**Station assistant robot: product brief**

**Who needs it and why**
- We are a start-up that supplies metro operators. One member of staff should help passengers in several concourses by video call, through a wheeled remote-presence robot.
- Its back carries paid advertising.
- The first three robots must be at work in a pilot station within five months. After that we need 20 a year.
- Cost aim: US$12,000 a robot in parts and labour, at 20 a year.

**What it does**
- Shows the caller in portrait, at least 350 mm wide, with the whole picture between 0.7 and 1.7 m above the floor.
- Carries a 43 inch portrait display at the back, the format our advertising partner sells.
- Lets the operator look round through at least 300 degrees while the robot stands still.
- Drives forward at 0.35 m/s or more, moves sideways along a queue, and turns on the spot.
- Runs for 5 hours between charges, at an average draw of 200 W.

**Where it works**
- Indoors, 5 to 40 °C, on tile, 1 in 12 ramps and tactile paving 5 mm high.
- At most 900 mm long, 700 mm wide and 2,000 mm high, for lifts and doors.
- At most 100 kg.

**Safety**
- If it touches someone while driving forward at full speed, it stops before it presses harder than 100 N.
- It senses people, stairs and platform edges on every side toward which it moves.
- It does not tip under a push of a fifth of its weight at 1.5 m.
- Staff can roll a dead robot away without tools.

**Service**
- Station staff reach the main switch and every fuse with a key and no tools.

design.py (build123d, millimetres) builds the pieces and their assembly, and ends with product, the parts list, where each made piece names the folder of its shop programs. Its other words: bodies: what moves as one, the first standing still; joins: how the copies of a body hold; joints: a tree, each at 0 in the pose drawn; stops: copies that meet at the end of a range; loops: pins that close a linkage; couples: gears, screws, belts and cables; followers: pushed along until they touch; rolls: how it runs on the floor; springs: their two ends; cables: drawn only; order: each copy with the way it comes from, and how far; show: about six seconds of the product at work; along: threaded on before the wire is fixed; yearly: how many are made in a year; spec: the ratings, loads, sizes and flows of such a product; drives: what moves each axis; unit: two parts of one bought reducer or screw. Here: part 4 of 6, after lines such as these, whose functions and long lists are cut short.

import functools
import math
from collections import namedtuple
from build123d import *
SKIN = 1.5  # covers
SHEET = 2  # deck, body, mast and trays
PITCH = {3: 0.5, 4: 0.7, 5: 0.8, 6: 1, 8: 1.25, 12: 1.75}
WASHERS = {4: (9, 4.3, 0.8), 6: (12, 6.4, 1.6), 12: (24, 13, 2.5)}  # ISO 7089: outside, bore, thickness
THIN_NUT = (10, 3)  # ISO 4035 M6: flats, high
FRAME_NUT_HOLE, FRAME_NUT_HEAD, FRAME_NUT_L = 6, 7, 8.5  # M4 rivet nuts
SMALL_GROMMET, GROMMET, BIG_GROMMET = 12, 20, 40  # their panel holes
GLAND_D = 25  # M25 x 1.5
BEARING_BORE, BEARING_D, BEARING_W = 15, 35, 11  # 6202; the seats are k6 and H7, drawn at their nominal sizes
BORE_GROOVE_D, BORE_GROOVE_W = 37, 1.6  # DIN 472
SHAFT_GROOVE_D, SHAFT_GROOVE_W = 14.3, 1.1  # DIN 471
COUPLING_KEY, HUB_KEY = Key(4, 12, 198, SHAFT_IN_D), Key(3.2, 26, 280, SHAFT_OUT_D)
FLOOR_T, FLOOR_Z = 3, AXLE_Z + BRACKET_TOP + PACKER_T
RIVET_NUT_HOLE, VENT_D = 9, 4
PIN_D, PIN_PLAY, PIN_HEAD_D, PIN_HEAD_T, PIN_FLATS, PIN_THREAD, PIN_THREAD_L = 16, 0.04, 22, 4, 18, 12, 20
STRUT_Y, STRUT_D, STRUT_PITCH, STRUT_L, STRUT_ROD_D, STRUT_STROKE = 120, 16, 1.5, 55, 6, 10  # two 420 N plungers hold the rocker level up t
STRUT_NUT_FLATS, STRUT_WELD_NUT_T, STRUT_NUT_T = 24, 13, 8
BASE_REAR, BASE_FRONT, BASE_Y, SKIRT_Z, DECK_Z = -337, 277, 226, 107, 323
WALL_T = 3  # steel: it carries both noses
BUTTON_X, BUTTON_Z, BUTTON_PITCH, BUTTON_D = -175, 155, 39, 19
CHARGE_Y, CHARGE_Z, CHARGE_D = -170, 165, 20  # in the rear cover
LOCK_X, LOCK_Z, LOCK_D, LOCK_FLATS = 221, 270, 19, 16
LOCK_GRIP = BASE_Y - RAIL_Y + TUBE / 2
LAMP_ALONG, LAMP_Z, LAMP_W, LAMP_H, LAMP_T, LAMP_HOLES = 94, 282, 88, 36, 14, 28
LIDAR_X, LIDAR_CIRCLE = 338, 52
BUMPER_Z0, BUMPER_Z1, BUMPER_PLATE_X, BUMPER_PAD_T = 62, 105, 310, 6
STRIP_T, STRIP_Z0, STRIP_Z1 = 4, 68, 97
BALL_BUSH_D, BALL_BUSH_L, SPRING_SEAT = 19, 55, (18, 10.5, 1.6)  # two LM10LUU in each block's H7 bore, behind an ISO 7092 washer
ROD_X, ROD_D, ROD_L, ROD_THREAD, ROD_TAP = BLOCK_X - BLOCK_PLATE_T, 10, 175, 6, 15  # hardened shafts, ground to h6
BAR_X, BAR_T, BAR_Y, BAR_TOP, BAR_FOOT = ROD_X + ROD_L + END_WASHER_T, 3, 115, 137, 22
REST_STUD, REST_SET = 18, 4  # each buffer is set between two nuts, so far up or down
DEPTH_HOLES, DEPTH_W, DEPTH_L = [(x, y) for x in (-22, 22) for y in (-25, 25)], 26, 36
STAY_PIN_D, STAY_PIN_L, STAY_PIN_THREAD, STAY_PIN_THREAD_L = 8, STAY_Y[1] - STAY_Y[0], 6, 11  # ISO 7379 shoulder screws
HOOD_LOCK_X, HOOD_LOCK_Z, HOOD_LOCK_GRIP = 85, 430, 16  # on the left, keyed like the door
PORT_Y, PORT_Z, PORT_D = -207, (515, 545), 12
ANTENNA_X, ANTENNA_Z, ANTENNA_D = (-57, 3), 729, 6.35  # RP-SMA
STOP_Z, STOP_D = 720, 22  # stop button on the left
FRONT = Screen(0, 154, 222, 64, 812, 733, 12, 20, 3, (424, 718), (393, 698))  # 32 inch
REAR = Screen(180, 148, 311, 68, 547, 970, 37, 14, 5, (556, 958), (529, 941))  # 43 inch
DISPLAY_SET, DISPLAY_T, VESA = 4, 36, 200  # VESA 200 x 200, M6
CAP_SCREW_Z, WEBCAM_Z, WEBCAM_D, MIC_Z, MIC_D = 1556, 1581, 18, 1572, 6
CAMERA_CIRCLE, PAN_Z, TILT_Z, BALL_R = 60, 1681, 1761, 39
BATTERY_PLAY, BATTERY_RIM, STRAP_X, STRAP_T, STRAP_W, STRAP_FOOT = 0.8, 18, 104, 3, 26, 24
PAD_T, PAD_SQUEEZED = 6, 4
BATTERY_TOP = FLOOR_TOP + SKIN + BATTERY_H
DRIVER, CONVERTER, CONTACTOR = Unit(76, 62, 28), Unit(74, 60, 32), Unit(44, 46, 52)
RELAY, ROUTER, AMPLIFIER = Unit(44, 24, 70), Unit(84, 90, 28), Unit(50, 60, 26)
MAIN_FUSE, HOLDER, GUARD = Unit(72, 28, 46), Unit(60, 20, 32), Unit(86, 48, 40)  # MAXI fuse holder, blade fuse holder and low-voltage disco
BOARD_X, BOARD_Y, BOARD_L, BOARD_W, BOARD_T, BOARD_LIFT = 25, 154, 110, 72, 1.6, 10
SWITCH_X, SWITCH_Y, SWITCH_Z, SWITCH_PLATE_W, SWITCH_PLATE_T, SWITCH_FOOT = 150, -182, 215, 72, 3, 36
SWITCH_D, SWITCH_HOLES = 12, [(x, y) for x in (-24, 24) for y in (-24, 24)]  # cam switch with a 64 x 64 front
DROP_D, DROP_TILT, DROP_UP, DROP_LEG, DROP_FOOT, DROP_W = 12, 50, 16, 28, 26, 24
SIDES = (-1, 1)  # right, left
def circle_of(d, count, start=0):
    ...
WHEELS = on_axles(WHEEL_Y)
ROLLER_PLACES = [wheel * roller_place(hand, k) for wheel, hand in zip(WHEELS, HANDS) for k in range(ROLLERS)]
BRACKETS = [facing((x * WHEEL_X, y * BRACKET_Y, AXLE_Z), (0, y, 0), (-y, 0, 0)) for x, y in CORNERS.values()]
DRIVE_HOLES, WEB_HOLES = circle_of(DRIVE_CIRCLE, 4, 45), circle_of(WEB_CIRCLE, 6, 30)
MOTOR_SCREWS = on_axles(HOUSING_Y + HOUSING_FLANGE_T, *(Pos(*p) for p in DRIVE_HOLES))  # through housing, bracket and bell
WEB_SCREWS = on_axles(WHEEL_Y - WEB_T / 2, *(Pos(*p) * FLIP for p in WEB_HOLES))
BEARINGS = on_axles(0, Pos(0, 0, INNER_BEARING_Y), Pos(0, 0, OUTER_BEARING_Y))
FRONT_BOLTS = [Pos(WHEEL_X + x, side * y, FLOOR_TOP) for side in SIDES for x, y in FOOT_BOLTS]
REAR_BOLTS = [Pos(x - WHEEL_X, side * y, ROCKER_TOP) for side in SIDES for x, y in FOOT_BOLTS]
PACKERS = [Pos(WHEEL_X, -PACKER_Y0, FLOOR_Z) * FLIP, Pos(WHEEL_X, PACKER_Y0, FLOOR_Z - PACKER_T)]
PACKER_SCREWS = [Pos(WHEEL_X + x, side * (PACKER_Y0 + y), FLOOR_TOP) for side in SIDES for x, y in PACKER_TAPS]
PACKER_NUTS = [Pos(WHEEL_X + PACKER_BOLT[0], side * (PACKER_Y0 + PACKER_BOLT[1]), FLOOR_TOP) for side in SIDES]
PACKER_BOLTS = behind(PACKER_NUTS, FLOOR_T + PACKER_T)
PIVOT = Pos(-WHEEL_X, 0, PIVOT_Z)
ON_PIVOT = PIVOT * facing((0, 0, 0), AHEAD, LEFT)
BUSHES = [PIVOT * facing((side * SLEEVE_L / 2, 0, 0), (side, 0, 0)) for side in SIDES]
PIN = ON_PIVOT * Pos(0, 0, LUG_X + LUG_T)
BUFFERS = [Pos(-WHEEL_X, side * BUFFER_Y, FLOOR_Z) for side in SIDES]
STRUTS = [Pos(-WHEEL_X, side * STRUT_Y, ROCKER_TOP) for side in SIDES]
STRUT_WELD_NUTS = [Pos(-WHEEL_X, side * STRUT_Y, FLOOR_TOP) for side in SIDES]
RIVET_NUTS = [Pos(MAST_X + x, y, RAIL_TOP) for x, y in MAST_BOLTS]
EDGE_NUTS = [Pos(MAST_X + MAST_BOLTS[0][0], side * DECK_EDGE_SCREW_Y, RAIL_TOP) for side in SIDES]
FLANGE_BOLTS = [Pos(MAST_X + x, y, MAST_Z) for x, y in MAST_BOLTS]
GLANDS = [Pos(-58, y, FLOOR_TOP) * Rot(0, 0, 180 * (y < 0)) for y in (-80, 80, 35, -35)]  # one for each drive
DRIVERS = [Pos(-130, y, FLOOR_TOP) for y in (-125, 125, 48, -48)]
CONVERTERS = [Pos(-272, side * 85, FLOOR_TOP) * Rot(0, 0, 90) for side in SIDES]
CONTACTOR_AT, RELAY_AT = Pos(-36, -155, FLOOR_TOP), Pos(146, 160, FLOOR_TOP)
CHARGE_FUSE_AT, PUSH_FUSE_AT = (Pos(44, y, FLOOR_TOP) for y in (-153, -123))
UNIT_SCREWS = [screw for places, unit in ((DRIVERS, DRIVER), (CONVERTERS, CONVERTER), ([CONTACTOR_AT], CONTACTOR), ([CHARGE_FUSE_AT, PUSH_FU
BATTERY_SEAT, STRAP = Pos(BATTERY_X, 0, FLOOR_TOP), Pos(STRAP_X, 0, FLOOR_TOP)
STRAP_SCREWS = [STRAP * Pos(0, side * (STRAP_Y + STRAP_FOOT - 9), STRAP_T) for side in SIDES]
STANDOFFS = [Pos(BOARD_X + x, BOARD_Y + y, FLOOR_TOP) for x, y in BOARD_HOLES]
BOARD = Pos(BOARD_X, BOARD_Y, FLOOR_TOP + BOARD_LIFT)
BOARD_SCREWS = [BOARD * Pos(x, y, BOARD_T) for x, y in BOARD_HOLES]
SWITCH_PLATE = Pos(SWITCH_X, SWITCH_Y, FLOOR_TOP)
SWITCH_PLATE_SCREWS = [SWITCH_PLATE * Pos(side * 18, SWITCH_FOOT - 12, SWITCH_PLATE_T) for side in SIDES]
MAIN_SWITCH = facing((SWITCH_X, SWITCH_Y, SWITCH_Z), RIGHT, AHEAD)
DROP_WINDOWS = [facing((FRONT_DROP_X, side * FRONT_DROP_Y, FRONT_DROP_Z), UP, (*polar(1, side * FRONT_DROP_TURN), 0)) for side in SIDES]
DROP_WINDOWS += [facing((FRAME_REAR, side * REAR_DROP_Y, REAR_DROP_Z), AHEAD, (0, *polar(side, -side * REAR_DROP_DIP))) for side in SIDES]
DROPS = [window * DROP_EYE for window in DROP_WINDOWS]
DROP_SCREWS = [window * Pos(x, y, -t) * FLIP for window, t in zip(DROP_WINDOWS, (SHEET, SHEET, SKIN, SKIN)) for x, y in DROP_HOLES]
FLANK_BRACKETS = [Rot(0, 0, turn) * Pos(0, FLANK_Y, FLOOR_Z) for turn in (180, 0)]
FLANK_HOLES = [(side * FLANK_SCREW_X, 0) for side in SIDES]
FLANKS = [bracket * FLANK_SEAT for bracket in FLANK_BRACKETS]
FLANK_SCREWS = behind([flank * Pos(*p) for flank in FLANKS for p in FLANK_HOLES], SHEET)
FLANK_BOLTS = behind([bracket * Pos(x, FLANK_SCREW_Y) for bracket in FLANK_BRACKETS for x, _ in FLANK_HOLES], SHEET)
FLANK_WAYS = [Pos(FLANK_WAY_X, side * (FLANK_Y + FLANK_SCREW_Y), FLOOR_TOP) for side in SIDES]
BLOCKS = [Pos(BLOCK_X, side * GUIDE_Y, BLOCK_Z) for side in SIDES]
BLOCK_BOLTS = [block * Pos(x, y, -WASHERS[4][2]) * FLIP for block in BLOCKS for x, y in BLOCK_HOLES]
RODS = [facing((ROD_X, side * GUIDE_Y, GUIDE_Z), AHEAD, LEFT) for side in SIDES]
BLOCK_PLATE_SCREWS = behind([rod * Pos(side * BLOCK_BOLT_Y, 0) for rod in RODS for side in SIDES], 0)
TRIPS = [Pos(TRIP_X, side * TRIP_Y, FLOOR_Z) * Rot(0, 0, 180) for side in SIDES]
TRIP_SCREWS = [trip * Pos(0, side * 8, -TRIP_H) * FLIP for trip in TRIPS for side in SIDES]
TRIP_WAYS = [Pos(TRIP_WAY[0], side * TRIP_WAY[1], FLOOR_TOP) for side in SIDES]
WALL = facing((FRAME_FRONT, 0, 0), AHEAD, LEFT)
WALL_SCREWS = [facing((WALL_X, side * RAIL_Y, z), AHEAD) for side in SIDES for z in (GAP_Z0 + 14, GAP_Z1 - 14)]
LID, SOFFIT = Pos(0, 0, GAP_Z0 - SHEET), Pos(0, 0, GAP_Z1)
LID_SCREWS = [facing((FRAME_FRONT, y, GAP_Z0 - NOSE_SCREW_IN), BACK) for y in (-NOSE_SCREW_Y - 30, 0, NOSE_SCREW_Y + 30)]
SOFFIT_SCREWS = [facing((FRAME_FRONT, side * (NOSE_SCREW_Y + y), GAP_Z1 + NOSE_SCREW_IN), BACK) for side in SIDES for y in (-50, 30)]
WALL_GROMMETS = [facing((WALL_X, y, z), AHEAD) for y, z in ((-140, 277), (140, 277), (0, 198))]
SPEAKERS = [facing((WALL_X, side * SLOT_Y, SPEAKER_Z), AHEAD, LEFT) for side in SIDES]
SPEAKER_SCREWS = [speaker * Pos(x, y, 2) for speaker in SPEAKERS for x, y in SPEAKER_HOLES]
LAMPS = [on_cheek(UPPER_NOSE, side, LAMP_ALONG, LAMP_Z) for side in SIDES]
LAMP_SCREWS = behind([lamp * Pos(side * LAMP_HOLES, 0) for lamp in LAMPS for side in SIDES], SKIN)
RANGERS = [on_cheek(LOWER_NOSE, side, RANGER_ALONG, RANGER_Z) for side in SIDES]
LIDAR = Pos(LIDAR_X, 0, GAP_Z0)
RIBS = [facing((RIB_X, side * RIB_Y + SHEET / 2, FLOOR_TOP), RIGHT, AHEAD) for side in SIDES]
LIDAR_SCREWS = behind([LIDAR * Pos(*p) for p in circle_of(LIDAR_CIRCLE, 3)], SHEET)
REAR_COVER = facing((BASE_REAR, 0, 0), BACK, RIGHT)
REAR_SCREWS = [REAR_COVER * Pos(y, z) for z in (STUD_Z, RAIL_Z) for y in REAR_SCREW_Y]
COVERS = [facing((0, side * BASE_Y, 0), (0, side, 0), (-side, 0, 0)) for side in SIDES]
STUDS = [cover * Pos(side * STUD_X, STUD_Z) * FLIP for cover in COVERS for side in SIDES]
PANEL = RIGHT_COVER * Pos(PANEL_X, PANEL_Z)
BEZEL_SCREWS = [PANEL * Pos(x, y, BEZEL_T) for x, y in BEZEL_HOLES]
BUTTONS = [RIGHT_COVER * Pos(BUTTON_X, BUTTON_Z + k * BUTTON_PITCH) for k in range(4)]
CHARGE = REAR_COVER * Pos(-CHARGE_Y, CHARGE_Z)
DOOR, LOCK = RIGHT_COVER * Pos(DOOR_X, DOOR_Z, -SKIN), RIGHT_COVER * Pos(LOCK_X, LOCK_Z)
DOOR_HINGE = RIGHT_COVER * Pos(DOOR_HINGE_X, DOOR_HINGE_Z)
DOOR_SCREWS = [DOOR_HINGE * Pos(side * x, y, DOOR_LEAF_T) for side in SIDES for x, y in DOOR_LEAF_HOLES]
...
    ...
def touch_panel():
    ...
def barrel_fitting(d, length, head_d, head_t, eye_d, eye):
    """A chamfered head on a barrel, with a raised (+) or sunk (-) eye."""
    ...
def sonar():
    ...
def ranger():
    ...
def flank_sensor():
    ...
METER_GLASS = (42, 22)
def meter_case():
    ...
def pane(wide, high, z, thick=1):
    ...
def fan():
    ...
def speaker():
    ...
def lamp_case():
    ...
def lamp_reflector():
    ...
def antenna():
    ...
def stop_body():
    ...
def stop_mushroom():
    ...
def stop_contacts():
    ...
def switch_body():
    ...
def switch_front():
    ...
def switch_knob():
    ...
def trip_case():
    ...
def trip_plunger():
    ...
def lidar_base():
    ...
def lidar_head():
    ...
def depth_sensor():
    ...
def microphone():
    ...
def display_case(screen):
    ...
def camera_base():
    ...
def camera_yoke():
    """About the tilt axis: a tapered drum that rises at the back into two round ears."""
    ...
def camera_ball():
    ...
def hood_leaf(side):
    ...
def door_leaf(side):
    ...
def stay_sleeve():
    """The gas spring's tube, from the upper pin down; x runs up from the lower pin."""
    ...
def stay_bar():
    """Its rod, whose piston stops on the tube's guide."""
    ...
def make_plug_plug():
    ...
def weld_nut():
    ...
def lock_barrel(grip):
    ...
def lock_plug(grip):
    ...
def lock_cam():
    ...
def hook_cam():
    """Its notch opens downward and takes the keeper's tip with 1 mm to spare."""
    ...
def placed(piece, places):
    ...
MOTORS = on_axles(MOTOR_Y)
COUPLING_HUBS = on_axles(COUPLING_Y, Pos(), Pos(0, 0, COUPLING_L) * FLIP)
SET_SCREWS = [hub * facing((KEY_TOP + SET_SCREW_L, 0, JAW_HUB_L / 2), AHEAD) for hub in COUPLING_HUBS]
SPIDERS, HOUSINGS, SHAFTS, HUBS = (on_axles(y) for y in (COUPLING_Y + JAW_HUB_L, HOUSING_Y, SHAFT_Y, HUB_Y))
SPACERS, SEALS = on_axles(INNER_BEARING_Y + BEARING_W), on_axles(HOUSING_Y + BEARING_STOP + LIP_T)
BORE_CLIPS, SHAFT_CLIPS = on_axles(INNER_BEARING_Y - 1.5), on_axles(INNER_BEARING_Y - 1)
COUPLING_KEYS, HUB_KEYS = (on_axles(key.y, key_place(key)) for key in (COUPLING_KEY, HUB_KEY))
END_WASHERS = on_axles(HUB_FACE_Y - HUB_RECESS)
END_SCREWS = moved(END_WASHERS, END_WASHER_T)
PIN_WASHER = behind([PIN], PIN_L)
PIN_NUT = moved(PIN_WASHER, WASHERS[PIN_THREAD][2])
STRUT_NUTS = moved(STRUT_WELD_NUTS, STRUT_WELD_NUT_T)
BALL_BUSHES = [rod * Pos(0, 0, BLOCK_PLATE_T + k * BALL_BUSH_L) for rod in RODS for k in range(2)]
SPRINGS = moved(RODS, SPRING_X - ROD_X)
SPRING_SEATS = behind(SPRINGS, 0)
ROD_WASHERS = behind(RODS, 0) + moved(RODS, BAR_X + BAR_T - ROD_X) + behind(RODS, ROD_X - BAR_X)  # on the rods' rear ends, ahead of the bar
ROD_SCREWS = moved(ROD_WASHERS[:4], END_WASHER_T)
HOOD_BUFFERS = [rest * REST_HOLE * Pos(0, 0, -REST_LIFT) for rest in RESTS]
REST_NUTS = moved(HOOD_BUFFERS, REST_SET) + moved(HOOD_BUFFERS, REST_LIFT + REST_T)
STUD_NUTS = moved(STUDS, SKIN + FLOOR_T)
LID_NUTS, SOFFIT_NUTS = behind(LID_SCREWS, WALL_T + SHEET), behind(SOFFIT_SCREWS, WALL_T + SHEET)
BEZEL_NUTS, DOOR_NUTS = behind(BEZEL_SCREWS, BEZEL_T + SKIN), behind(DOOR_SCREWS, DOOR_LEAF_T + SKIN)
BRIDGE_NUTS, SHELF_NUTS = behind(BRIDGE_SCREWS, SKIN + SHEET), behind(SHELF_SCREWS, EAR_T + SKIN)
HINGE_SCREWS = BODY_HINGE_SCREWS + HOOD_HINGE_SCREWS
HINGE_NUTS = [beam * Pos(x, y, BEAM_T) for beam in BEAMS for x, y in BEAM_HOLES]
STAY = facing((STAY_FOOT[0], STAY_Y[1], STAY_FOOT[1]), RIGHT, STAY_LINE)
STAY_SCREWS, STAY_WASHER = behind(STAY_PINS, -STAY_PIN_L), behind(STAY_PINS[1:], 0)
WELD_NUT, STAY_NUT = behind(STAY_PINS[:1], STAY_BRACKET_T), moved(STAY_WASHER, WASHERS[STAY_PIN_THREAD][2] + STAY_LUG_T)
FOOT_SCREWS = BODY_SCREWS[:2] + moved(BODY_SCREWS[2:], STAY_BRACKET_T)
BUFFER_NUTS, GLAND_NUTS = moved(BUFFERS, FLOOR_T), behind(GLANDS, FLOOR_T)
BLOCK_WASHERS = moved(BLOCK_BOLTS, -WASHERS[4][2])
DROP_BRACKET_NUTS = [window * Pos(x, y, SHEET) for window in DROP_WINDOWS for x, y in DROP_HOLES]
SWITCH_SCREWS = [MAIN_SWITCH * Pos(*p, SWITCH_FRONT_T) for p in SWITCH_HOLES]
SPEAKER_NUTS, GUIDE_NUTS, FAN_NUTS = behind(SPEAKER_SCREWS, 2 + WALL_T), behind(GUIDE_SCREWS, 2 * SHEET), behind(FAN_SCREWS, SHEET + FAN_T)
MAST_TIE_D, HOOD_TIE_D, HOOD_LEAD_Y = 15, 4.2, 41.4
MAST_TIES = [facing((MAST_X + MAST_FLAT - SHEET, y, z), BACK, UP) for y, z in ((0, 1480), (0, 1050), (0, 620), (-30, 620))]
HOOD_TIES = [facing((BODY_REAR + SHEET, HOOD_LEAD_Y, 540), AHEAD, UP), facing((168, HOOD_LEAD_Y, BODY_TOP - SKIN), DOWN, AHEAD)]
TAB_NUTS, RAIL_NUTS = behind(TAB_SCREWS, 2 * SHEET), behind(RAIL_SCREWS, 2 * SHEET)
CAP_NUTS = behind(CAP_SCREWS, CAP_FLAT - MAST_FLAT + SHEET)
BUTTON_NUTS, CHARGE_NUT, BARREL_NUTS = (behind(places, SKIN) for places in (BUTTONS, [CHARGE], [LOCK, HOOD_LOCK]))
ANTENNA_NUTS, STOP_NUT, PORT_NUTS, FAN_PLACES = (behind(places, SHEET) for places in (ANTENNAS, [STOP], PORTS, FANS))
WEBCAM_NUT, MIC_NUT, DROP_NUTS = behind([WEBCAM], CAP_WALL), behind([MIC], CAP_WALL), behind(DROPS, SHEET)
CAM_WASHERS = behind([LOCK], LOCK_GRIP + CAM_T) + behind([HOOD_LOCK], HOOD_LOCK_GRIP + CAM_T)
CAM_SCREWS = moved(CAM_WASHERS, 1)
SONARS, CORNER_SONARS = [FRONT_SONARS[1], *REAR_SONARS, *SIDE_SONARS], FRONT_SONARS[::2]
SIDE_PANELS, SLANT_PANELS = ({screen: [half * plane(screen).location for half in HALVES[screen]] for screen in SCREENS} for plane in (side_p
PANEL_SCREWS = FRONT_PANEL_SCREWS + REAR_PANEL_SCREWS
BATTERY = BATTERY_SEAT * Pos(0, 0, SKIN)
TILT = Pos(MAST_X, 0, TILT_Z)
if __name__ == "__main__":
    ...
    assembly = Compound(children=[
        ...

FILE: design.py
        *placed(rivet_nut(6, RIVET_NUT_HOLE, RIVET_NUT_L), RIVET_NUTS),  # Rivet nut
        *placed(rivet_nut(4, FRAME_NUT_HOLE, FRAME_NUT_L), EDGE_NUTS),  # Edge nut
        *placed(frame_nut(), FRAME_NUTS),  # Frame nut
        *placed(clinch_nut(4), FLOOR_NUTS),  # Floor nut
        *placed(clinch_nut(5), STRAP_NUTS),  # Strap nut
        *placed(gland(), GLANDS),  # Cable gland
        *placed(nut(GLAND_D, 32, GLAND_NUT_T), GLAND_NUTS),  # Cable gland nut
        *placed(grommet(SMALL_GROMMET, FLOOR_T), TRIP_WAYS),  # Switch grommet
        *placed(grommet(SMALL_GROMMET, FLOOR_T), FLANK_WAYS),  # Flank grommet
        PIVOT * make_rocker(),  # Rocker-1
        ON_PIVOT * make_sleeve(),  # Rocker sleeve-1
        *placed(flanged_bush(), BUSHES),  # Rocker bush
        PIN * make_rocker_pin(),  # Rocker pin-1
        *placed(ring(*WASHERS[PIN_THREAD]), PIN_WASHER),  # Pin washer
        *placed(lock_nut(PIN_THREAD), PIN_NUT),  # Pin nut
        *placed(rubber_buffer(10), BUFFERS),  # Rocker buffer
        *placed(lock_nut(6), BUFFER_NUTS),  # Buffer nut
        *placed(strut_body(), STRUTS),  # Rocker plunger
        *placed(strut_rod(), STRUTS),  # Rocker plunger rod
        *placed(nut(STRUT_D, STRUT_NUT_FLATS, STRUT_WELD_NUT_T), STRUT_WELD_NUTS),  # Plunger weld nut
        *placed(nut(STRUT_D, STRUT_NUT_FLATS, STRUT_NUT_T), STRUT_NUTS),  # Plunger lock nut
        *placed(make_packer(), PACKERS),  # Packer
        *placed(button_screw(5, 12), PACKER_SCREWS),  # Packer screw
        *placed(cap_screw(6, 35), PACKER_BOLTS),  # Packer bolt
        *placed(lock_nut(6), PACKER_NUTS),  # Packer nut
        *placed(make_bracket(), BRACKETS),  # Drive bracket
        *placed(cap_screw(6, 30), FRONT_BOLTS),  # Front foot bolt
        *placed(button_screw(6, 10), REAR_BOLTS),  # Rear foot bolt
        *placed(gearhead(), MOTORS),  # Gearhead
        *placed(gearhead_output(), MOTORS),  # Gearhead output
        *placed(stator(), MOTORS),  # Motor stator
        *placed(rotor(), MOTORS),  # Motor rotor
        *placed(brake(), MOTORS),  # Motor brake
        *placed(brake_lever(), MOTORS),  # Brake lever
        *placed(encoder(), MOTORS),  # Motor encoder
        *placed(make_bell(), MOTORS),  # Coupling bell
        *placed(cap_screw(5, 70), MOTOR_SCREWS),  # Motor screw
        *placed(coupling_hub(), COUPLING_HUBS),  # Coupling hub
        *placed(coupling_spider(), SPIDERS),  # Coupling spider
        *placed(set_screw(4, SET_SCREW_L), SET_SCREWS),  # Coupling set screw
        *placed(make_housing(), HOUSINGS),  # Bearing housing
        *placed(ring(BEARING_D, 21.5, BEARING_W), BEARINGS),  # Bearing outer ring
        *placed(ring(21.4, BEARING_BORE, BEARING_W), BEARINGS),  # Bearing inner ring
        *placed(make_spacer(), SPACERS),  # Bearing spacer
        *placed(circlip(BORE_GROOVE_D, 30.5, 1.5, 8), BORE_CLIPS),  # Bore circlip
        *placed(make_shaft(), SHAFTS),  # Wheel shaft
        *placed(circlip(19, SHAFT_GROOVE_D, 1, 2), SHAFT_CLIPS),  # Shaft circlip
        *placed(lip_seal(), SEALS),  # Shaft seal
        *placed(parallel_key(COUPLING_KEY), COUPLING_KEYS),  # Coupling key
        *placed(parallel_key(HUB_KEY), HUB_KEYS),  # Hub key
        *placed(make_hub(), HUBS),  # Wheel hub
        *placed(mecanum_wheel(-1), WHEELS[::2]),  # Right-hand wheel
        *placed(mecanum_wheel(1), WHEELS[1::2]),  # Left-hand wheel
        *placed(roller(), ROLLER_PLACES),  # Roller
        *placed(cap_screw(5, 16), WEB_SCREWS),  # Web screw
        *placed(thick_washer(), END_WASHERS),  # End washer
        *placed(button_screw(6, 16), END_SCREWS),  # End screw
        *placed(cased_unit(DRIVER, 6), DRIVERS),  # Motor driver
        CONVERTERS[0] * cased_unit(CONVERTER, 6),  # Converter 19 V-1
        CONVERTERS[1] * cased_unit(CONVERTER, 6),  # Converter 12 V-1
        CONTACTOR_AT * cased_unit(CONTACTOR),  # Contactor-1
        CHARGE_FUSE_AT * ledged_unit(HOLDER),  # Charge fuse-1
        PUSH_FUSE_AT * ledged_unit(HOLDER),  # Push fuse-1
        RELAY_AT * cased_unit(RELAY),  # Safety relay-1
        *placed(button_screw(4, 8), UNIT_SCREWS + SWITCH_PLATE_SCREWS),  # Unit screw
        *placed(standoff(), STANDOFFS),  # Standoff
        BOARD * make_board(),  # Controller board-1
        *placed(button_screw(3, 6), BOARD_SCREWS),  # Board screw
        SWITCH_PLATE * make_switch_plate(),  # Switch plate-1
        MAIN_SWITCH * switch_body(),  # Main switch-1
        MAIN_SWITCH * switch_knob(),  # Main switch knob-1
        MAIN_SWITCH * switch_front(),  # Main switch front-1
        *placed(button_screw(4, 16), SWITCH_SCREWS),  # Main switch screw
        BATTERY * battery(),  # Battery-1
        Pos(STRAP_X, 0, BATTERY_TOP + PAD_SQUEEZED - PAD_T) * make_battery_pad(),  # Battery pad-1
        STRAP * make_battery_strap(),  # Battery strap-1
        *placed(button_screw(5, 8), STRAP_SCREWS),  # Strap screw
        *placed(barrel_fitting(DROP_D, DROP_L, 16, 4, 9, -0.5), DROPS),  # Drop sensor
        *placed(panel_nut(DROP_D), DROP_NUTS),  # Drop sensor nut
        *placed(make_drop_bracket(), DROP_WINDOWS),  # Drop bracket
        *placed(clinch_nut(3), DROP_BRACKET_NUTS),  # Drop bracket nut
        *placed(button_screw(3, 6), DROP_SCREWS),  # Drop bracket screw
        *placed(flank_sensor(), FLANKS),  # Flank sensor
        *placed(make_flank_bracket(), FLANK_BRACKETS),  # Flank bracket
        *placed(button_screw(3, 6), FLANK_SCREWS),  # Flank sensor screw
        *placed(button_screw(4, 8), FLANK_BOLTS),  # Flank bracket screw
        *placed(make_guide_block(), BLOCKS),  # Guide block
        *placed(ball_bush(), BALL_BUSHES),  # Linear ball bush
        *placed(make_block_plate(), RODS),  # Block plate
        *placed(button_screw(4, 10), BLOCK_PLATE_SCREWS),  # Block plate screw
        *placed(cap_screw(4, 35), BLOCK_BOLTS),  # Block bolt
        *placed(ring(*WASHERS[4]), BLOCK_WASHERS),  # Block washer
        *placed(trip_case(), TRIPS),  # Bumper switch
        *placed(trip_plunger(), TRIPS),  # Bumper switch plunger
        *placed(cap_screw(3, 20), TRIP_SCREWS),  # Switch screw
        *placed(guide_rod(), RODS),  # Guide rod
        *placed(make_bumper_spring(), SPRINGS),  # Bumper spring
        *placed(ring(*SPRING_SEAT), SPRING_SEATS),  # Seat washer
        *placed(thick_washer(), ROD_WASHERS),  # Rod washer
        *placed(button_screw(ROD_THREAD, 16), ROD_SCREWS),  # Rod screw
        Pos(0, 0, BUMPER_Z0) * make_bumper_band(),  # Bumper band-1
        Pos(0, 0, BUMPER_Z0) * make_bumper_pad(),  # Bumper pad-1
        Pos(0, 0, STRIP_Z0) * make_bumper_strip(),  # Bumper strip-1
        Pos(0, 0, BUMPER_Z1 - SHEET) * make_bumper_plate(),  # Bumper plate-1
        Pos(BAR_X, 0, BUMPER_Z1) * make_bumper_bar(),  # Bumper bar-1
        WALL * make_front_wall(),  # Front wall-1
        *placed(button_screw(4, 10), WALL_SCREWS),  # Wall screw
        *placed(grommet(GROMMET, WALL_T), WALL_GROMMETS),  # Wall grommet
        *placed(speaker(), SPEAKERS),  # Speaker
        *placed(clinch_nut(3), SPEAKER_NUTS),  # Speaker nut
        *placed(button_screw(3, 8), SPEAKER_SCREWS),  # Speaker screw
        SOFFIT * make_upper_nose(),  # Upper nose-1
        SOFFIT * make_soffit(),  # Soffit-1
        *placed(clinch_nut(4), SOFFIT_NUTS),  # Soffit nut
        *placed(button_screw(4, 8), SOFFIT_SCREWS),  # Soffit screw
        *placed(lamp_case(), LAMPS),  # Headlamp
        *placed(lamp_reflector(), LAMPS),  # Headlamp reflector
        *placed(button_screw(4, 8), LAMP_SCREWS),  # Lamp screw
        Pos(0, 0, SKIRT_Z) * make_lower_nose(),  # Lower nose-1
        LID * make_lid(),  # Nose top-1
        *placed(make_nose_rib(), RIBS),  # Nose rib
        *placed(clinch_nut(4), LID_NUTS),  # Nose nut

        *placed(button_screw(4, 8), LID_SCREWS),  # Nose screw
        LIDAR * lidar_base(),  # Lidar base-1
        LIDAR * lidar_head(),  # Lidar head-1
        *placed(button_screw(3, 8), LIDAR_SCREWS),  # Lidar screw
        *placed(sonar(), SONARS),  # Sonar
        *placed(sonar(), CORNER_SONARS),  # Corner sonar
        *placed(ranger(), RANGERS),  # Range sensor
        COVERS[0] * make_right_cover(),  # Right cover-1
        COVERS[1] * make_left_cover(),  # Left cover-1
        *placed(stud(4, 10), STUDS),  # Cover stud
        *placed(lock_nut(4), STUD_NUTS),  # Cover nut
        PANEL * touch_panel(),  # Touch panel-1
        PANEL * make_bezel(),  # Panel bezel-1
        *placed(clinch_nut(4), BEZEL_NUTS),  # Bezel nut
        *placed(button_screw(4, 16), BEZEL_SCREWS),  # Bezel screw
        *placed(barrel_fitting(BUTTON_D, BUTTON_L, 22, 2, 14, 0.8), BUTTONS),  # Push button
        *placed(panel_nut(BUTTON_D), BUTTON_NUTS),  # Push button nut
        CHARGE * barrel_fitting(CHARGE_D, CHARGE_L, 26, 4, 17, -3),  # Charge socket-1
        *placed(panel_nut(CHARGE_D), CHARGE_NUT),  # Charge socket nut
        DOOR * make_door(),  # Door-1
        DOOR_HINGE * door_leaf(-1),  # Door hinge fixed leaf-1
        DOOR_HINGE * door_leaf(1),  # Door hinge moving leaf-1
        *placed(clinch_nut(3), DOOR_NUTS),  # Door nut
        *placed(button_screw(3, 5), DOOR_SCREWS),  # Door screw
        DOOR_PAD * rubber_foot(),  # Door pad-1
        LOCK * lock_barrel(LOCK_GRIP),  # Lock barrel-1
        LOCK * lock_plug(LOCK_GRIP),  # Lock plug-1
        *placed(panel_nut(LOCK_D), BARREL_NUTS),  # Lock nut
        LOCK * lock_cam(),  # Lock cam-1
        *placed(ring(12, 4.3, 1), CAM_WASHERS),  # Cam washer
        *placed(button_screw(4, 8), CAM_SCREWS),  # Cam screw
        REAR_COVER * make_rear_cover(),  # Rear cover-1
        *placed(button_screw(4, 10), REAR_SCREWS),  # Rear cover screw
        DECK * make_deck(),  # Deck-1
        *placed(button_screw(4, 12), DECK_SCREWS + EDGE_SCREWS),  # Deck screw
        *placed(grommet(BIG_GROMMET, SHEET), DECK_GROMMETS),  # Deck grommet
        *placed(clinch_nut(4), BRIDGE_NUTS),  # Deck nut
        BRIDGE * make_bridge(),  # Bridge-1
        *placed(button_screw(4, 6), BRIDGE_SCREWS),  # Bridge screw
        COMPUTER_AT * computer(),  # Computer-1
        *placed(button_screw(4, 8), COMPUTER_SCREWS),  # Computer screw
        ROUTER_AT * cased_unit(ROUTER),  # Router-1
        AMPLIFIER_AT * cased_unit(AMPLIFIER, 4),  # Amplifier-1
        *placed(clinch_nut(4), SHELF_NUTS),  # Shelf nut
        *placed(button_screw(4, 6), SHELF_SCREWS),  # Shelf screw
        BODY * make_body_shell(),  # Body shell-1
        BODY_ROOF * make_body_top(),  # Body top-1
        *placed(button_screw(4, 16), FOOT_SCREWS),  # Body screw
        FUSES_AT * fuse_block(),  # Fuse block-1
        MAIN_FUSE_AT * ledged_unit(MAIN_FUSE),  # Main fuse-1
        GUARD_AT * ledged_unit(GUARD),  # Battery guard-1
        *placed(stud(4, 10), BACK_STUDS),  # Back stud
        *placed(lock_nut(4), BACK_NUTS),  # Back nut
        *placed(antenna(), ANTENNAS),  # Antenna
        *placed(panel_nut(ANTENNA_D), ANTENNA_NUTS),  # Antenna nut
        *placed(meter_case(), METERS),  # Meter
        *placed(pane(*METER_GLASS, 0.5), METERS),  # Meter glass
        *placed(fan(), FAN_PLACES),  # Fan
        *placed(button_screw(3, 16), FAN_SCREWS),  # Fan screw
        *placed(lock_nut(3), FAN_NUTS),  # Fan nut
        STOP * stop_body(),  # Stop button-1
        STOP * stop_mushroom(),  # Stop button head-1
        *placed(panel_nut(STOP_D), STOP_NUT),  # Stop button nut
        STOP * stop_contacts(),  # Stop button contacts-1
        *placed(port_cap(), PORTS),  # Port cap
        *placed(panel_nut(PORT_D), PORT_NUTS),  # Port cap nut
        KEEPER * make_hood_keeper(),  # Hood keeper-1
        HOOD_SEAL * make_hood_seal(),  # Hood seal-1
        HOOD_LOCK * lock_barrel(HOOD_LOCK_GRIP),  # Hood lock barrel-1
        HOOD_LOCK * lock_plug(HOOD_LOCK_GRIP),  # Hood lock plug-1
        HOOD_LOCK * hook_cam(),  # Hood lock cam-1
        *placed(make_hood_guide(), HOOD_GUIDES),  # Hood guide
        *placed(clinch_nut(3), GUIDE_NUTS),  # Guide nut
        *placed(button_screw(3, 6), GUIDE_SCREWS),  # Guide screw
        HOOD * make_hood_wall(),  # Hood wall-1
        HOOD * make_crown(),  # Hood crown-1
        HOOD * make_forehead_window(),  # Forehead window-1
        DEPTH_PLATE * make_depth_plate(),  # Forehead plate-1
        *placed(make_hood_rest(), RESTS),  # Hood rest
        *placed(rubber_buffer(REST_STUD), HOOD_BUFFERS),  # Hood buffer
        *placed(nut(6, *THIN_NUT), REST_NUTS),  # Hood buffer nut
        FOREHEAD * depth_sensor(),  # Depth camera-1
        *placed(button_screw(3, 10), DEPTH_SCREWS),  # Depth camera screw
        *placed(hood_leaf(-1), HINGES),  # Hood hinge fixed leaf
        *placed(hood_leaf(1), HINGES),  # Hood hinge moving leaf
        BEAMS[0] * make_body_beam(),  # Body beam-1
        BEAMS[1] * make_hood_beam(),  # Hood beam-1
        *placed(clinch_nut(5), HINGE_NUTS),  # Hinge nut
        *placed(sunk_screw(5, 16), HINGE_SCREWS),  # Hinge screw
        STAY_BRACKET * make_stay_bracket(),  # Stay bracket-1
        STAY_LUG * make_stay_lug(),  # Stay lug-1
        STAY * stay_sleeve(),  # Hood stay sleeve-1
        STAY * stay_bar(),  # Hood stay bar-1
        *placed(shoulder_screw(STAY_PIN_D, STAY_PIN_L, STAY_PIN_THREAD, STAY_PIN_THREAD_L, 13, 5.5), STAY_SCREWS),  # Stay pin
        *placed(ring(*WASHERS[STAY_PIN_THREAD]), STAY_WASHER),  # Stay washer
        *placed(weld_nut(), WELD_NUT),  # Weld nut
        *placed(nut(STAY_PIN_THREAD, *PLAIN_NUTS[STAY_PIN_THREAD]), STAY_NUT),  # Stay nut
        STAY_WAY * make_plug_plug(),  # Hole plug-1
        *placed(cable_tie(HOOD_TIE_D), HOOD_TIES),  # Hood cable tie
        *placed(cable_tie(MAST_TIE_D), MAST_TIES),  # Mast cable tie
        MAST * make_mast_flange(),  # Mast flange-1
        MAST * make_mast_front(),  # Mast front-1
        MAST * Rot(0, 0, REAR.turn) * make_mast_rear(),  # Mast rear-1
        *placed(button_screw(6, 20), FLANGE_BOLTS),  # Flange bolt
        *placed(grommet(BIG_GROMMET, SHEET), MAST_GROMMETS),  # Mast grommet
        *placed(clinch_nut(5), TAB_NUTS),  # Mast nut
        *placed(stud(5, 8), SCREEN_STUDS),  # Screen stud
        *placed(button_screw(5, 8), TAB_SCREWS),  # Tray screw
        DISPLAYS[FRONT] * display_case(FRONT),  # Front display-1
        DISPLAYS[FRONT] * pane(*FRONT.view, DISPLAY_T - 1),  # Front display glass-1
        DISPLAYS[REAR] * display_case(REAR),  # Rear display-1
        DISPLAYS[REAR] * pane(*REAR.view, DISPLAY_T - 1),  # Rear display glass-1
        *placed(make_front_screen_rail(), SCREEN_RAILS[FRONT]),  # Front screen rail
        *placed(make_rear_screen_rail(), SCREEN_RAILS[REAR]),  # Rear screen rail
        *placed(button_screw(6, 12), VESA_SCREWS),  # VESA screw
        *placed(clinch_nut(5), RAIL_NUTS),  # Rail nut
        *placed(button_screw(5, 8), RAIL_SCREWS),  # Rail screw
        *placed(make_front_tray(), TRAYS[FRONT]),  # Front tray
        *placed(make_rear_tray(), TRAYS[REAR]),  # Rear tray
        *placed(make_front_frame(), HALVES[FRONT]),  # Front frame
        *placed(make_rear_frame(), HALVES[REAR]),  # Rear frame
        *placed(make_front_side_panel(), SIDE_PANELS[FRONT]),  # Front side panel
        *placed(make_rear_side_panel(), SIDE_PANELS[REAR]),  # Rear side panel
        *placed(make_front_slant_panel(), SLANT_PANELS[FRONT]),  # Front slant panel
        *placed(make_rear_slant_panel(), SLANT_PANELS[REAR]),  # Rear slant panel
        *placed(tapping_screw(), PANEL_SCREWS),  # Panel screw
        SURROUND * make_screen_surround(),  # Screen surround-1
        *placed(tapping_screw(), SURROUND_SCREWS),  # Surround screw
        *placed(rubber_foot(), HOUSING_FEET),  # Housing pad
        CAP * make_cap(),  # Mast cap-1
        *placed(clinch_nut(4), CAP_NUTS),  # Cap nut
        *placed(button_screw(4, 16), CAP_SCREWS),  # Cap screw
        WEBCAM * barrel_fitting(WEBCAM_D, WEBCAM_L, 22, 2, 10, -1.5),  # Call camera-1
        *placed(panel_nut(WEBCAM_D), WEBCAM_NUT),  # Call camera nut
        MIC * microphone(),  # Microphone-1
        *placed(panel_nut(MIC_D), MIC_NUT),  # Microphone nut
        CAMERA * camera_base(),  # Camera base-1
        TILT * camera_yoke(),  # Camera yoke-1
        TILT * camera_ball(),  # Camera ball-1
        *placed(button_screw(4, 12), CAMERA_SCREWS),  # Camera screw
    ])


# ================================================================ the product
def xyz(place, *local):
    return [round(v, 3) for v in (place * Pos(*local)).position]


def way_of(place, sign=1):
    return [round(sign * v, 5) + 0 for v in Plane(place).z_dir]


def named(name, which):
    """The copies of a piece: so many from the first, or those of these indices."""
    return [f"{name}-{k + 1}" for k in (range(which) if isinstance(which, int) else which)]


def lot(k, size):
    """The indices of the k-th lot of copies."""
    return range(k * size, (k + 1) * size)


def tapped(d, points, z0, z1, pitch=None, male=False):
    return [{"male": male, "d": d, "pitch": pitch or PITCH[d], "from": [x, y, z0], "to": [x, y, z1]} for x, y in points]


def barrel(d, pitch, length, start=0):
    return tapped(d, [(0, 0)], start, -length, pitch, male=True)


def made(folder, material, finish, **more):
    return {"folder": folder, "material": material, "finish": finish, **more}


def bought(name, material, finish, grams, threads=None, **more):
    return {"bought": name, "material": material, "finish": finish, "grams": grams, **({"threads": threads} if threads else {}), **more}


def standard(size, *names, finish="stainless steel"):
    return {name: {"bought": size, "finish": finish} for name in names}


def bought_nut(d, pitch, grams):
    return bought(f"panel nut M{d} x {pitch}", "brass", "nickel", grams, tapped(d, [(0, 0)], 0, NUT_T, pitch))


STEEL, C45, SHEET_ALU, BAR_ALU = "mild steel S235", "steel C45", "aluminium 5052-H32", "aluminium 6061-T6"
WHITE, BLACK, GREY, OPAL = "#eceef3 paint", "black paint", "dark grey paint", "#e4e4ea plastic"
WHEEL = "mecanum wheels 152 mm, 15 urethane rollers, 91 kg each, set of two right and two left"
GEARMOTOR = "brushless motor 24 V 100 W 3000 rpm with 25:1 planetary gearhead, 0.32 N m spring brake with latching hand release, and Hall encoder"
CAMERA_UNIT = "pan-tilt network camera 12 V 5 W, with two geared stepper motors"
LIDAR_UNIT = "360 degree lidar, 12 m, 5 V 2 W, with its motor"
HOOD_HINGE, DOOR_HINGE_UNIT = "torque hinge 50 x 50, 2.5 N m, for M5", "butt hinge 60 x 40 x 1.2, stainless, 2 screws a leaf"
LOCK_UNIT, SWITCH_UNIT = "cam lock 19 x 32, quarter turn", "rotary cam switch 32 A, 4 positions, 4-pole, plate 64 x 64"
HOOD_LOCK_UNIT, STRUT_UNIT = "cam lock 19 x 16, quarter turn", "threaded gas spring plunger M16 x 1.5, 420 N, 10 mm stroke"
STAY_UNIT, GLAND_UNIT = "gas spring 8/18 with eyes, 485 mm long, 200 mm stroke, 50 N", "cable gland M25 x 1.5, nylon, with an insert for three leads"
STOP_UNIT, TRIP_UNIT = "emergency stop button 22 mm, 40 mm head, latching, twist release, 2 NC", "plunger limit switch, 2 NO, 24 V 1 A, 6.5 mm travel, spring return"
LAMP_UNIT, METER_UNIT, SONAR_UNIT = "LED lamp pod 12 V 3 W", "battery meter 8 to 70 V 0.1 W, snap-in 58 x 28", "ultrasonic sensor 12 V 0.2 W, snap-in 19 mm"
DISPLAY_UNITS = {FRONT: "open-frame LCD display 32 inch, 19 V 30 W, VESA 200", REAR: "open-frame LCD display 43 inch, 19 V 48 W, VESA 200"}

PIECES = {
    "Floor": made("floor", STEEL, GREY),
    "Post": made("post", STEEL, GREY),
    "Front post": made("front_post", STEEL, GREY),
    "Side rail": made("side_rail", STEEL, GREY),
    "Rear rail": made("rear_rail", STEEL, GREY),
    "Mast rail": made("mast_rail", STEEL, GREY),
    "Middle rail": made("middle_rail", STEEL, GREY),
    "Front rail": made("front_rail", STEEL, GREY),
    "Rocker lug": made("lug", STEEL, GREY),
    "Battery tray": made("battery_tray", STEEL, GREY),
    "Battery strap": made("battery_strap", STEEL, "zinc steel"),
    "Battery pad": made("battery_pad", "foam", "black foam"),
    "Switch plate": made("switch_plate", SHEET_ALU, "aluminium"),
    "Rocker": made("rocker", STEEL, BLACK),
    "Rocker sleeve": made("sleeve", STEEL, BLACK),
    "Rocker pin": made("rocker_pin", C45, "blackened steel"),
    "Packer": made("packer", BAR_ALU, "aluminium"),
    "Drive bracket": made("bracket", STEEL, "zinc steel"),
    "Coupling bell": made("bell", BAR_ALU, "aluminium"),
    "Bearing housing": made("housing", BAR_ALU, "aluminium"),
    "Bearing spacer": made("spacer", BAR_ALU, "aluminium"),
    "Wheel shaft": made("shaft", C45, "blackened steel"),
    "Wheel hub": made("hub", BAR_ALU, "aluminium"),
    "Controller board": made("board", "FR4", "green plastic"),
    "Guide block": made("guide_block", BAR_ALU, "aluminium"),
    "Block plate": made("block_plate", STEEL, "zinc steel"),
    "Bumper spring": made("bumper_spring", "stainless steel 304", "stainless steel"),
    "Bumper band": made("bumper_band", SHEET_ALU, WHITE),
    "Bumper plate": made("bumper_plate", SHEET_ALU, WHITE),
    "Bumper bar": made("bumper_bar", SHEET_ALU, WHITE),
    "Bumper pad": made("bumper_pad", "foam", "black foam"),
    "Bumper strip": made("bumper_strip", "rubber EPDM", "#b01820 rubber"),
    "Drop bracket": made("drop_bracket", SHEET_ALU, "aluminium"),
    "Flank bracket": made("flank_bracket", SHEET_ALU, "aluminium"),
    "Front wall": made("front_wall", STEEL, BLACK),
    "Upper nose": made("upper_nose", SHEET_ALU, WHITE),
    "Soffit": made("soffit", SHEET_ALU, WHITE),
    "Lower nose": made("lower_nose", SHEET_ALU, WHITE),
    "Nose top": made("lid", SHEET_ALU, WHITE),
    "Nose rib": made("nose_rib", SHEET_ALU, WHITE),
    "Right cover": made("right_cover", SHEET_ALU, WHITE),
    "Left cover": made("left_cover", SHEET_ALU, WHITE),
    "Rear cover": made("rear_cover", SHEET_ALU, WHITE),
    "Door": made("door", SHEET_ALU, WHITE),
    "Panel bezel": made("bezel", "PA12", "white plastic"),
    "Deck": made("deck", SHEET_ALU, WHITE),
    "Bridge": made("bridge", SHEET_ALU, "aluminium"),
    "Body shell": made("body_shell", SHEET_ALU, WHITE),
    "Body top": made("body_top", SHEET_ALU, WHITE),
    "Body beam": made("body_beam", SHEET_ALU, WHITE),
    "Hood beam": made("hood_beam", SHEET_ALU, WHITE),
    "Hood seal": made("hood_seal", "foam", "black foam"),
    "Hood keeper": made("hood_keeper", SHEET_ALU, WHITE),
    "Hood rest": made("hood_rest", SHEET_ALU, WHITE),
    "Stay lug": made("stay_lug", SHEET_ALU, WHITE),
    "Stay bracket": made("stay_bracket", STEEL, "zinc steel"),
    "Hood guide": made("hood_guide", SHEET_ALU, "aluminium"),
    "Hood wall": made("hood_wall", SHEET_ALU, WHITE),
    "Hood crown": made("crown", SHEET_ALU, WHITE),
    "Forehead window": made("forehead_window", "acrylic", "black plastic"),
    "Forehead plate": made("depth_plate", "acrylic", "#24262b plastic"),
    "Screen surround": made("screen_surround", "acrylic", OPAL),
    "Mast flange": made("mast_flange", SHEET_ALU, WHITE),
    "Mast front": made("mast_front", SHEET_ALU, WHITE),
    "Mast rear": made("mast_rear", SHEET_ALU, WHITE),
    "Mast cap": made("cap", "PA12", WHITE),
    **{f"{end} {piece}": made(f"{end} {piece}".lower().replace(" ", "_"), material, finish) for end in ("Front", "Rear")
       for piece, material, finish in (("tray", SHEET_ALU, WHITE), ("frame", SHEET_ALU, WHITE), ("screen rail", SHEET_ALU, "aluminium"), ("side panel", "acrylic", OPAL), ("slant panel", "acrylic", OPAL))},
    # screws without a lock nut are set with medium threadlocker (a grade for plastics at acrylic and ABS), which is not listed among the joins
    **standard("ISO7380 M3x5", "Door screw"),
    **standard("ISO7380 M3x6", "Board screw", "Drop bracket screw", "Flank sensor screw", "Guide screw"),
    **standard("ISO7380 M3x8", "Lidar screw", "Speaker screw"),
    **standard("ISO7380 M3x10", "Depth camera screw"),
    **standard("ISO7380 M3x16", "Fan screw"),
    **standard("ISO7380 M4x6", "Bridge screw", "Shelf screw"),
    **standard("ISO7380 M4x8", "Unit screw", "Soffit screw", "Nose screw", "Lamp screw", "Cam screw", "Computer screw", "Flank bracket screw"),
    **standard("ISO7380 M4x10", "Rear cover screw", "Block plate screw"),
    **standard("ISO7380 M4x10", "Wall screw", finish="blackened steel"),
    **standard("ISO7380 M4x12", "Deck screw", "Camera screw"),
    **standard("ISO7380 M4x16", "Body screw", "Bezel screw", "Cap screw", "Main switch screw"),
    **standard("ISO7380 M5x8", "Strap screw", "Tray screw", "Rail screw"),
    **standard("ISO7380 M5x12", "Packer screw"),
    **standard("ISO7380 M6x10", "Rear foot bolt"),
    **standard("ISO7380 M6x12", "VESA screw"),
    **standard("ISO7380 M6x16", "End screw", "Rod screw", finish="blackened steel"),
    **standard("ISO7380 M6x20", "Flange bolt"),
    **standard("ISO10642 M5x16", "Hinge screw", finish="blackened steel"),
    **standard("ISO4762 M3x20", "Switch screw"),
    **standard("ISO4762 M4x35", "Block bolt"),
    **standard("ISO4762 M5x16", "Web screw"),
    **standard("ISO4762 M5x70", "Motor screw"),
    **standard("ISO4762 M6x30", "Front foot bolt"),
    **standard("ISO4762 M6x35", "Packer bolt"),
    **standard("ISO4026 M4x6", "Coupling set screw", finish="blackened steel"),
    **standard("TAPPING 2.9x9.5", "Panel screw", "Surround screw"),
    **standard("CLINCH M3", "Door nut", "Drop bracket nut", "Speaker nut", "Guide nut"),
    **standard("CLINCH M4", "Floor nut", "Soffit nut", "Nose nut", "Bezel nut", "Deck nut", "Shelf nut", "Cap nut"),
    **standard("CLINCH M5", "Strap nut", "Hinge nut", "Mast nut", "Rail nut"),
    **standard("STUD M4x10", "Cover stud", "Back stud"),
    **standard("STUD M5x8", "Screen stud"),
    **standard("ISO7089 M4", "Block washer"),
    **standard("ISO7089 M6", "Stay washer"),
    **standard("ISO10511 M3", "Fan nut"),
    **standard("ISO10511 M4", "Cover nut", "Back nut"),
    **standard("ISO4032 M6", "Stay nut"),
    **standard("ISO4035 M6", "Hood buffer nut"),
    **standard("ISO4035 M16x1.5", "Plunger lock nut", finish="zinc steel"),
    **standard("ISO7040 M6", "Buffer nut", "Packer nut"),
    **standard("ISO7040 M12", "Pin nut", finish="zinc steel"),
    **standard("ISO7089 M12", "Pin washer", finish="zinc steel"),
    **standard("BEARING 6202", "Bearing outer ring", "Bearing inner ring", finish="steel"),
    **standard("FOOT 12x6", "Door pad", "Housing pad", finish="black rubber"),
    **{name: bought("thick washer DIN 7349 M6, 17 x 3", "steel", "blackened steel", 4.6) for name in ("End washer", "Rod washer")},
    "Seat washer": bought("small washer ISO 7092 M10, 18 x 1.6", "steel", "zinc steel", 2.1),
    "Cam washer": bought("large washer ISO 7093 M4, 12 x 1", "steel", "zinc steel", 0.8),
    "Rivet nut": bought("rivet nut M6 x 15.5, flat head, for a 9 mm hole, as set", "steel", "zinc steel", 4.3, tapped(6, [(0, 0)], SKIN, -RIVET_NUT_L)),
    "Edge nut": bought("rivet nut M4, flat head, for a 6 mm hole, as set", "steel", "zinc steel", 1.6, tapped(4, [(0, 0)], SKIN, -FRAME_NUT_L)),
    "Frame nut": bought("rivet nut M4, small countersunk head, for a 6 mm hole, as set", "steel", "zinc steel", 1.1, tapped(4, [(0, 0)], 0, -FRAME_NUT_L)),
    "Cable gland": bought(GLAND_UNIT, "PA6", "grey plastic", 20, barrel(GLAND_D, 1.5, GLAND_THREAD)),
    "Cable gland nut": bought("locknut M25 x 1.5, nylon", "PA6", "grey plastic", 3, tapped(GLAND_D, [(0, 0)], 0, GLAND_NUT_T, 1.5)),
    **{name: bought(f"cable tie 3.6 x {length} on a self-adhesive mount 19 x 19", "PA6", "black plastic", 1.6) for name, length in (("Hood cable tie", 100), ("Mast cable tie", 140))},
    "Stay pin": bought("socket shoulder screw 8 x 10, M6, 12.9", "steel", "blackened steel", 11.1, tapped(STAY_PIN_THREAD, [(0, 0)], STAY_PIN_L, STAY_PIN_L + STAY_PIN_THREAD_L, male=True)),
    "Weld nut": bought("square weld nut DIN 928 M6", "steel", "zinc steel", 2.8, tapped(STAY_PIN_THREAD, [(0, 0)], 0, WELD_NUT_T)),
    "Hole plug": bought("hole plug 16 mm, flat head 20, panel 0.8 to 3.2", "pa66", "white plastic", 0.95),
    "Port cap": bought("screw-in blanking cap M12 x 1, nylon", "PA6", "white plastic", 3.5, barrel(PORT_D, 1, PORT_L)),
    "Port cap nut": bought_nut(PORT_D, 1, 2),
    "Hood stay sleeve": bought(STAY_UNIT, "steel", BLACK, 158),
    "Hood stay bar": bought(STAY_UNIT, "steel", "chrome", 115),
    "Standoff": bought("male-female hexagon standoff M3 x 10 + 6", "brass", "nickel", 2, barrel(3, 0.5, STANDOFF_STUD) + tapped(3, [(0, 0)], BOARD_LIFT, BOARD_LIFT - STANDOFF_STUD)),
    **{name: bought(f"rubber grommet for a {hole} mm hole, {t} mm panel", "rubber", "black rubber", grams, flexible=True) for name, hole, t, grams in (
        ("Switch grommet", SMALL_GROMMET, FLOOR_T, 0.8), ("Flank grommet", SMALL_GROMMET, FLOOR_T, 0.8), ("Wall grommet", GROMMET, WALL_T, 2.1),
        ("Mast grommet", BIG_GROMMET, SHEET, 5), ("Deck grommet", BIG_GROMMET, SHEET, 5))},
    "Guide rod": bought("hardened and ground linear shaft 10 h6 x 175, both ends tapped M6", "bearing steel", "chrome", 103,
                        tapped(ROD_THREAD, [(0, 0)], 0, ROD_TAP) + tapped(ROD_THREAD, [(0, 0)], ROD_L, ROD_L - ROD_TAP)),
    "Linear ball bush": bought("linear ball bush 10 x 19 x 55, long, 588 N", "bearing steel", "ground steel", 62),
    "Hood buffer": bought("rubber buffer 20 x 10, one stud M6 x 18", "rubber", "black rubber", 13, tapped(6, [(0, 0)], 0, REST_STUD, male=True)),
    "Rocker bush": bought("flanged sintered bush 16 x 22 x 16", "sintered bronze", "bronze", 23.6),
    "Rocker buffer": bought("rubber buffer 20 x 10, one stud M6 x 10", "rubber", "black rubber", 12, tapped(6, [(0, 0)], 0, 10, male=True)),
    "Rocker plunger": bought(STRUT_UNIT, "steel", "blackened steel", 62, tapped(STRUT_D, [(0, 0)], STRUT_STROKE, STRUT_STROKE + STRUT_L, STRUT_PITCH, male=True)),
    "Rocker plunger rod": bought(STRUT_UNIT, "steel", "chrome", 7),
    "Plunger weld nut": bought("hexagon weld nut DIN 929 M16 x 1.5", "steel", GREY, 29, tapped(STRUT_D, [(0, 0)], 0, STRUT_WELD_NUT_T, STRUT_PITCH)),
    "Bore circlip": bought("bore circlip DIN 472 35 x 1.5, groove 37 x 1.6", "spring steel", "blackened steel", 3.3, flexible=True),
    "Shaft circlip": bought("shaft circlip DIN 471 15 x 1, groove 14.3 x 1.1", "spring steel", "blackened steel", 0.7, flexible=True),
    "Shaft seal": bought("rotary shaft seal 20 x 30 x 5, type A, nbr", "rubber", "black rubber", 4),
    "Coupling key": bought("parallel key DIN6885 A 4 x 4 x 12, steel C45", "steel", "steel", 1.4),
    "Hub key": bought("parallel key 3.2 x 3.2 x 26, round ends, steel C45", "steel", "steel", 2),
    "Coupling hub": bought("jaw coupling hub 30 mm, bore 12 with keyway, 12.5 N m", "aluminium", "aluminium", 30, [{"male": False, "d": 4, "pitch": PITCH[4], "from": [JAW_D / 2, 0, JAW_HUB_L / 2], "to": [KEY_TOP, 0, JAW_HUB_L / 2]}]),
    "Coupling spider": bought("jaw coupling spider 30 mm, 98 Shore A", "TPU", "red plastic", 5),
    "Gearhead": bought(GEARMOTOR, "steel", "blackened steel", 620, tapped(5, DRIVE_HOLES, 0, -10)),
    "Gearhead output": bought(GEARMOTOR, "steel", "steel", 240),
    "Motor stator": bought(GEARMOTOR, "steel", "black paint", 640),
    "Motor rotor": bought(GEARMOTOR, "steel", "steel", 250),
    "Motor brake": bought(GEARMOTOR, "steel", "zinc steel", 220),
    "Brake lever": bought(GEARMOTOR, "steel", "zinc steel", 20),
    "Motor encoder": bought(GEARMOTOR, "PA6", "black plastic", 20),
    "Right-hand wheel": bought(WHEEL, "steel", "chrome", 690),
    "Left-hand wheel": bought(WHEEL, "steel", "chrome", 690),
    "Roller": bought(WHEEL, "TPU", "black rubber", 14),
    "Battery": bought("lithium iron phosphate battery 25.6 V 50 Ah, with protection board, thermistor and two sunk handles", "ABS", "#20304a plastic", 11000),
    "Main switch": bought(SWITCH_UNIT, "PA6", "black plastic", 210, tapped(4, SWITCH_HOLES, -SWITCH_PLATE_T, -SWITCH_PLATE_T - 12)),
    "Main switch front": bought(SWITCH_UNIT, "ABS", "grey plastic", 20),
    "Main switch knob": bought(SWITCH_UNIT, "PA6", "black plastic", 16),
    "Fuse block": bought("split-bus fuse block 32 V 100 A, two banks of six ATO blade fuses, with negative bar", "PC", "black plastic", 340),
    "Main fuse": bought("MAXI blade fuse 32 V 30 A, slow, in a holder with a push-on cover", "PA6", "black plastic", 60),
    "Charge fuse": bought("ATO blade fuse 32 V 15 A in a screw-down holder", "PA6", "black plastic", 30),
    "Push fuse": bought("ATO blade fuse 32 V 2 A in a screw-down holder", "PA6", "black plastic", 30),
    "Battery guard": bought("low-voltage disconnect 24 V 65 A, opens at 24 V, closes at 26 V, 1 mA when open", "PA6", "blue plastic", 200),
    "Contactor": bought("DC contactor 50 A, 24 V 3 W coil", "PA6", "black plastic", 190),

    "Safety relay": bought("safety relay 24 V 2 W, two two-channel input circuits, instant and 0.5 s delayed outputs", "PA6", "yellow plastic", 110),
    "Motor driver": bought("brushless servo driver 24 V, 10 A, 20 A peak, CAN, with brake output and inputs for stop, direction limit and brake release", "aluminium", "black paint", 180),
    "Converter 19 V": bought("DC converter 24 V to 19 V 10 A, current-limited", "aluminium", "aluminium", 280),
    "Converter 12 V": bought("DC converter 24 V to 12 V 5 A, current-limited", "aluminium", "aluminium", 280),
    "Computer": bought("industrial computer 19 V 35 W, passively cooled", "aluminium", "dark grey paint", 1300, tapped(4, COMPUTER_HOLES, 0, 8)),
    "Router": bought("Wi-Fi and cellular router 12 V 5 W", "aluminium", "dark grey paint", 240),
    "Amplifier": bought("stereo audio amplifier 12 V 6 W", "aluminium", "black paint", 110),
    "Speaker": bought("loudspeaker 8 ohm 3 W, moulded frame 40 x 40 x 2, holes 33 x 33", "steel", "black paint", 45),
    "Touch panel": bought("7 inch touch panel, 12 V 3 W, serial", "glass", "#262a33 plastic", 280),
    "Push button": bought("push button 19 mm, stainless, 1 NO, 24 V 2 A", "stainless steel", "stainless steel", 18, barrel(BUTTON_D, 1, BUTTON_L)),
    "Push button nut": bought_nut(BUTTON_D, 1, 3),
    "Charge socket": bought("panel socket 20 mm, 2 poles, 30 V 20 A", "PA6", "black plastic", 16, barrel(CHARGE_D, 1, CHARGE_L)),
    "Charge socket nut": bought_nut(CHARGE_D, 1, 3),
    "Stop button": bought(STOP_UNIT, "PA6", "yellow plastic", 14, barrel(STOP_D, 1.5, STOP_NECK)),
    "Stop button contacts": bought(STOP_UNIT, "PA6", "grey plastic", 28),
    "Stop button head": bought(STOP_UNIT, "PA6", "red plastic", 16),
    "Stop button nut": bought_nut(STOP_D, 1.5, 4),
    "Bumper switch": bought(TRIP_UNIT, "PA6", "grey plastic", 22),
    "Bumper switch plunger": bought(TRIP_UNIT, "stainless steel", "stainless steel", 4),
    "Drop sensor": bought("infrared distance sensor M12, range 1 m, 4 degree beam, 12 V 0.2 W", "PA6", "black plastic", 10, barrel(DROP_D, 1, DROP_L)),
    "Drop sensor nut": bought_nut(DROP_D, 1, 2),
    "Flank sensor": bought("time-of-flight area sensor, 100 by 60 degrees, range 2 m, RS-485, 12 V 0.7 W", "ABS", "black plastic", 22, tapped(3, FLANK_HOLES, 0, 6)),
    "Sonar": bought(SONAR_UNIT, "ABS", "black plastic", 9),
    "Corner sonar": bought(SONAR_UNIT, "ABS", "#2a6c94 plastic", 9),
    "Range sensor": bought("time-of-flight range sensor 12 V 0.2 W, self-adhesive", "ABS", "#1d1f26 plastic", 8),
    "Lidar base": bought(LIDAR_UNIT, "aluminium", "aluminium", 120, tapped(3, circle_of(LIDAR_CIRCLE, 3), 0, 7)),
    "Lidar head": bought(LIDAR_UNIT, "ABS", "black plastic", 70),
    "Depth camera": bought("depth camera module, USB 5 V 2 W", "aluminium", "#3a3d44 paint", 80, tapped(3, DEPTH_HOLES, -SKIN, -SKIN - 7)),
    "Headlamp": bought(LAMP_UNIT, "aluminium", "black paint", 70, tapped(4, [(side * LAMP_HOLES, 0) for side in SIDES], 0, 8)),
    "Headlamp reflector": bought(LAMP_UNIT, "PC", "chrome", 8),
    "Meter": bought(METER_UNIT, "ABS", "black plastic", 18),
    "Meter glass": bought(METER_UNIT, "glass", "#6f9ab8 plastic", 2),
    "Fan": bought("fan 50 x 10, 12 V 1 W, with finger guard", "PBT-GF30", "black plastic", 18),
    "Antenna": bought("elbow antenna with RP-SMA bulkhead socket", "TPE", "black plastic", 24, barrel(ANTENNA_D, 0.7, SMA_L)),
    "Antenna nut": bought("SMA nut 1/4-36", "brass", "brass", 1, tapped(ANTENNA_D, [(0, 0)], 0, NUT_T, 0.7)),
    "Front display": bought(DISPLAY_UNITS[FRONT], "steel", "black paint", 2700, tapped(6, VESA_HOLES, 0, 12)),
    "Front display glass": bought(DISPLAY_UNITS[FRONT], "glass", "#2c3350 plastic", 900),
    "Rear display": bought(DISPLAY_UNITS[REAR], "steel", "black paint", 4700, tapped(6, VESA_HOLES, 0, 12)),
    "Rear display glass": bought(DISPLAY_UNITS[REAR], "glass", "#2c3350 plastic", 1600),
    "Call camera": bought("panel camera M18, USB 5 V 1 W", "aluminium", "black paint", 16, barrel(WEBCAM_D, 1, WEBCAM_L)),
    "Call camera nut": bought_nut(WEBCAM_D, 1, 3),
    "Microphone": bought("stick microphone, panel mount, USB 5 V 0.1 W", "aluminium", "black paint", 20, barrel(MIC_D, 0.75, MIC_L)),
    "Microphone nut": bought_nut(MIC_D, 0.75, 1),
    "Camera base": bought(CAMERA_UNIT, "ABS", "white plastic", 170, tapped(4, circle_of(CAMERA_CIRCLE, 3), 0, 10)),
    "Camera yoke": bought(CAMERA_UNIT, "ABS", "white plastic", 130),
    "Camera ball": bought(CAMERA_UNIT, "ABS", "black plastic", 110),
    "Hood hinge fixed leaf": bought(HOOD_HINGE, "zinc", BLACK, 62),
    "Hood hinge moving leaf": bought(HOOD_HINGE, "zinc", BLACK, 42),
    "Door hinge fixed leaf": bought(DOOR_HINGE_UNIT, "stainless steel", "stainless steel", 17),
    "Door hinge moving leaf": bought(DOOR_HINGE_UNIT, "stainless steel", "stainless steel", 13),
    "Lock barrel": bought(LOCK_UNIT, "zinc", "chrome", 29, barrel(LOCK_D, 1, LOCK_GRIP - 0.2)),
    "Lock plug": bought(LOCK_UNIT, "zinc", "chrome", 26, tapped(4, [(0, 0)], 0.2 - LOCK_GRIP - CAM_T, 9 - LOCK_GRIP - CAM_T)),
    "Lock nut": bought_nut(LOCK_D, 1, 3),
    "Lock cam": bought("straight cam 35 mm, 8 mm square hole", "steel", "zinc steel", 9),
    "Hood lock barrel": bought(HOOD_LOCK_UNIT, "zinc", "chrome", 17, barrel(LOCK_D, 1, HOOD_LOCK_GRIP - 0.2)),
    "Hood lock plug": bought(HOOD_LOCK_UNIT, "zinc", "chrome", 14, tapped(4, [(0, 0)], 0.2 - HOOD_LOCK_GRIP - CAM_T, 9 - HOOD_LOCK_GRIP - CAM_T)),
    "Hood lock cam": bought("hook cam 48 mm, 8 mm square hole", "steel", "zinc steel", 17),
}

# ---------------------------------------------------------------- what moves
WHEEL_NAMES = ["Right-hand wheel-1", "Left-hand wheel-1", "Right-hand wheel-2", "Left-hand wheel-2"]
CARRIERS = ["frame", "frame", "rocker", "rocker"]
MOTOR_PARTS = ("Gearhead", "Gearhead output", "Motor stator", "Motor rotor", "Motor brake", "Brake lever", "Motor encoder")


def of_corner(k, counts):
    return [copy for name, count in counts.items() for copy in named(name, lot(k, count))]


TURNING = {"Wheel shaft": 1, "Wheel hub": 1, "Web screw": 6, "End washer": 1, "End screw": 1, "Hub key": 1, "Coupling key": 1, "Shaft circlip": 1, "Bearing inner ring": 2, "Bearing spacer": 1,
           "Coupling hub": 2, "Coupling set screw": 2, "Coupling spider": 1, "Gearhead output": 1}
STANDING = {"Drive bracket": 1, "Coupling bell": 1, "Gearhead": 1, "Motor stator": 1, "Motor brake": 1, "Motor encoder": 1, "Motor screw": 4, "Bearing housing": 1,
            "Bearing outer ring": 2, "Bore circlip": 1, "Shaft seal": 1}
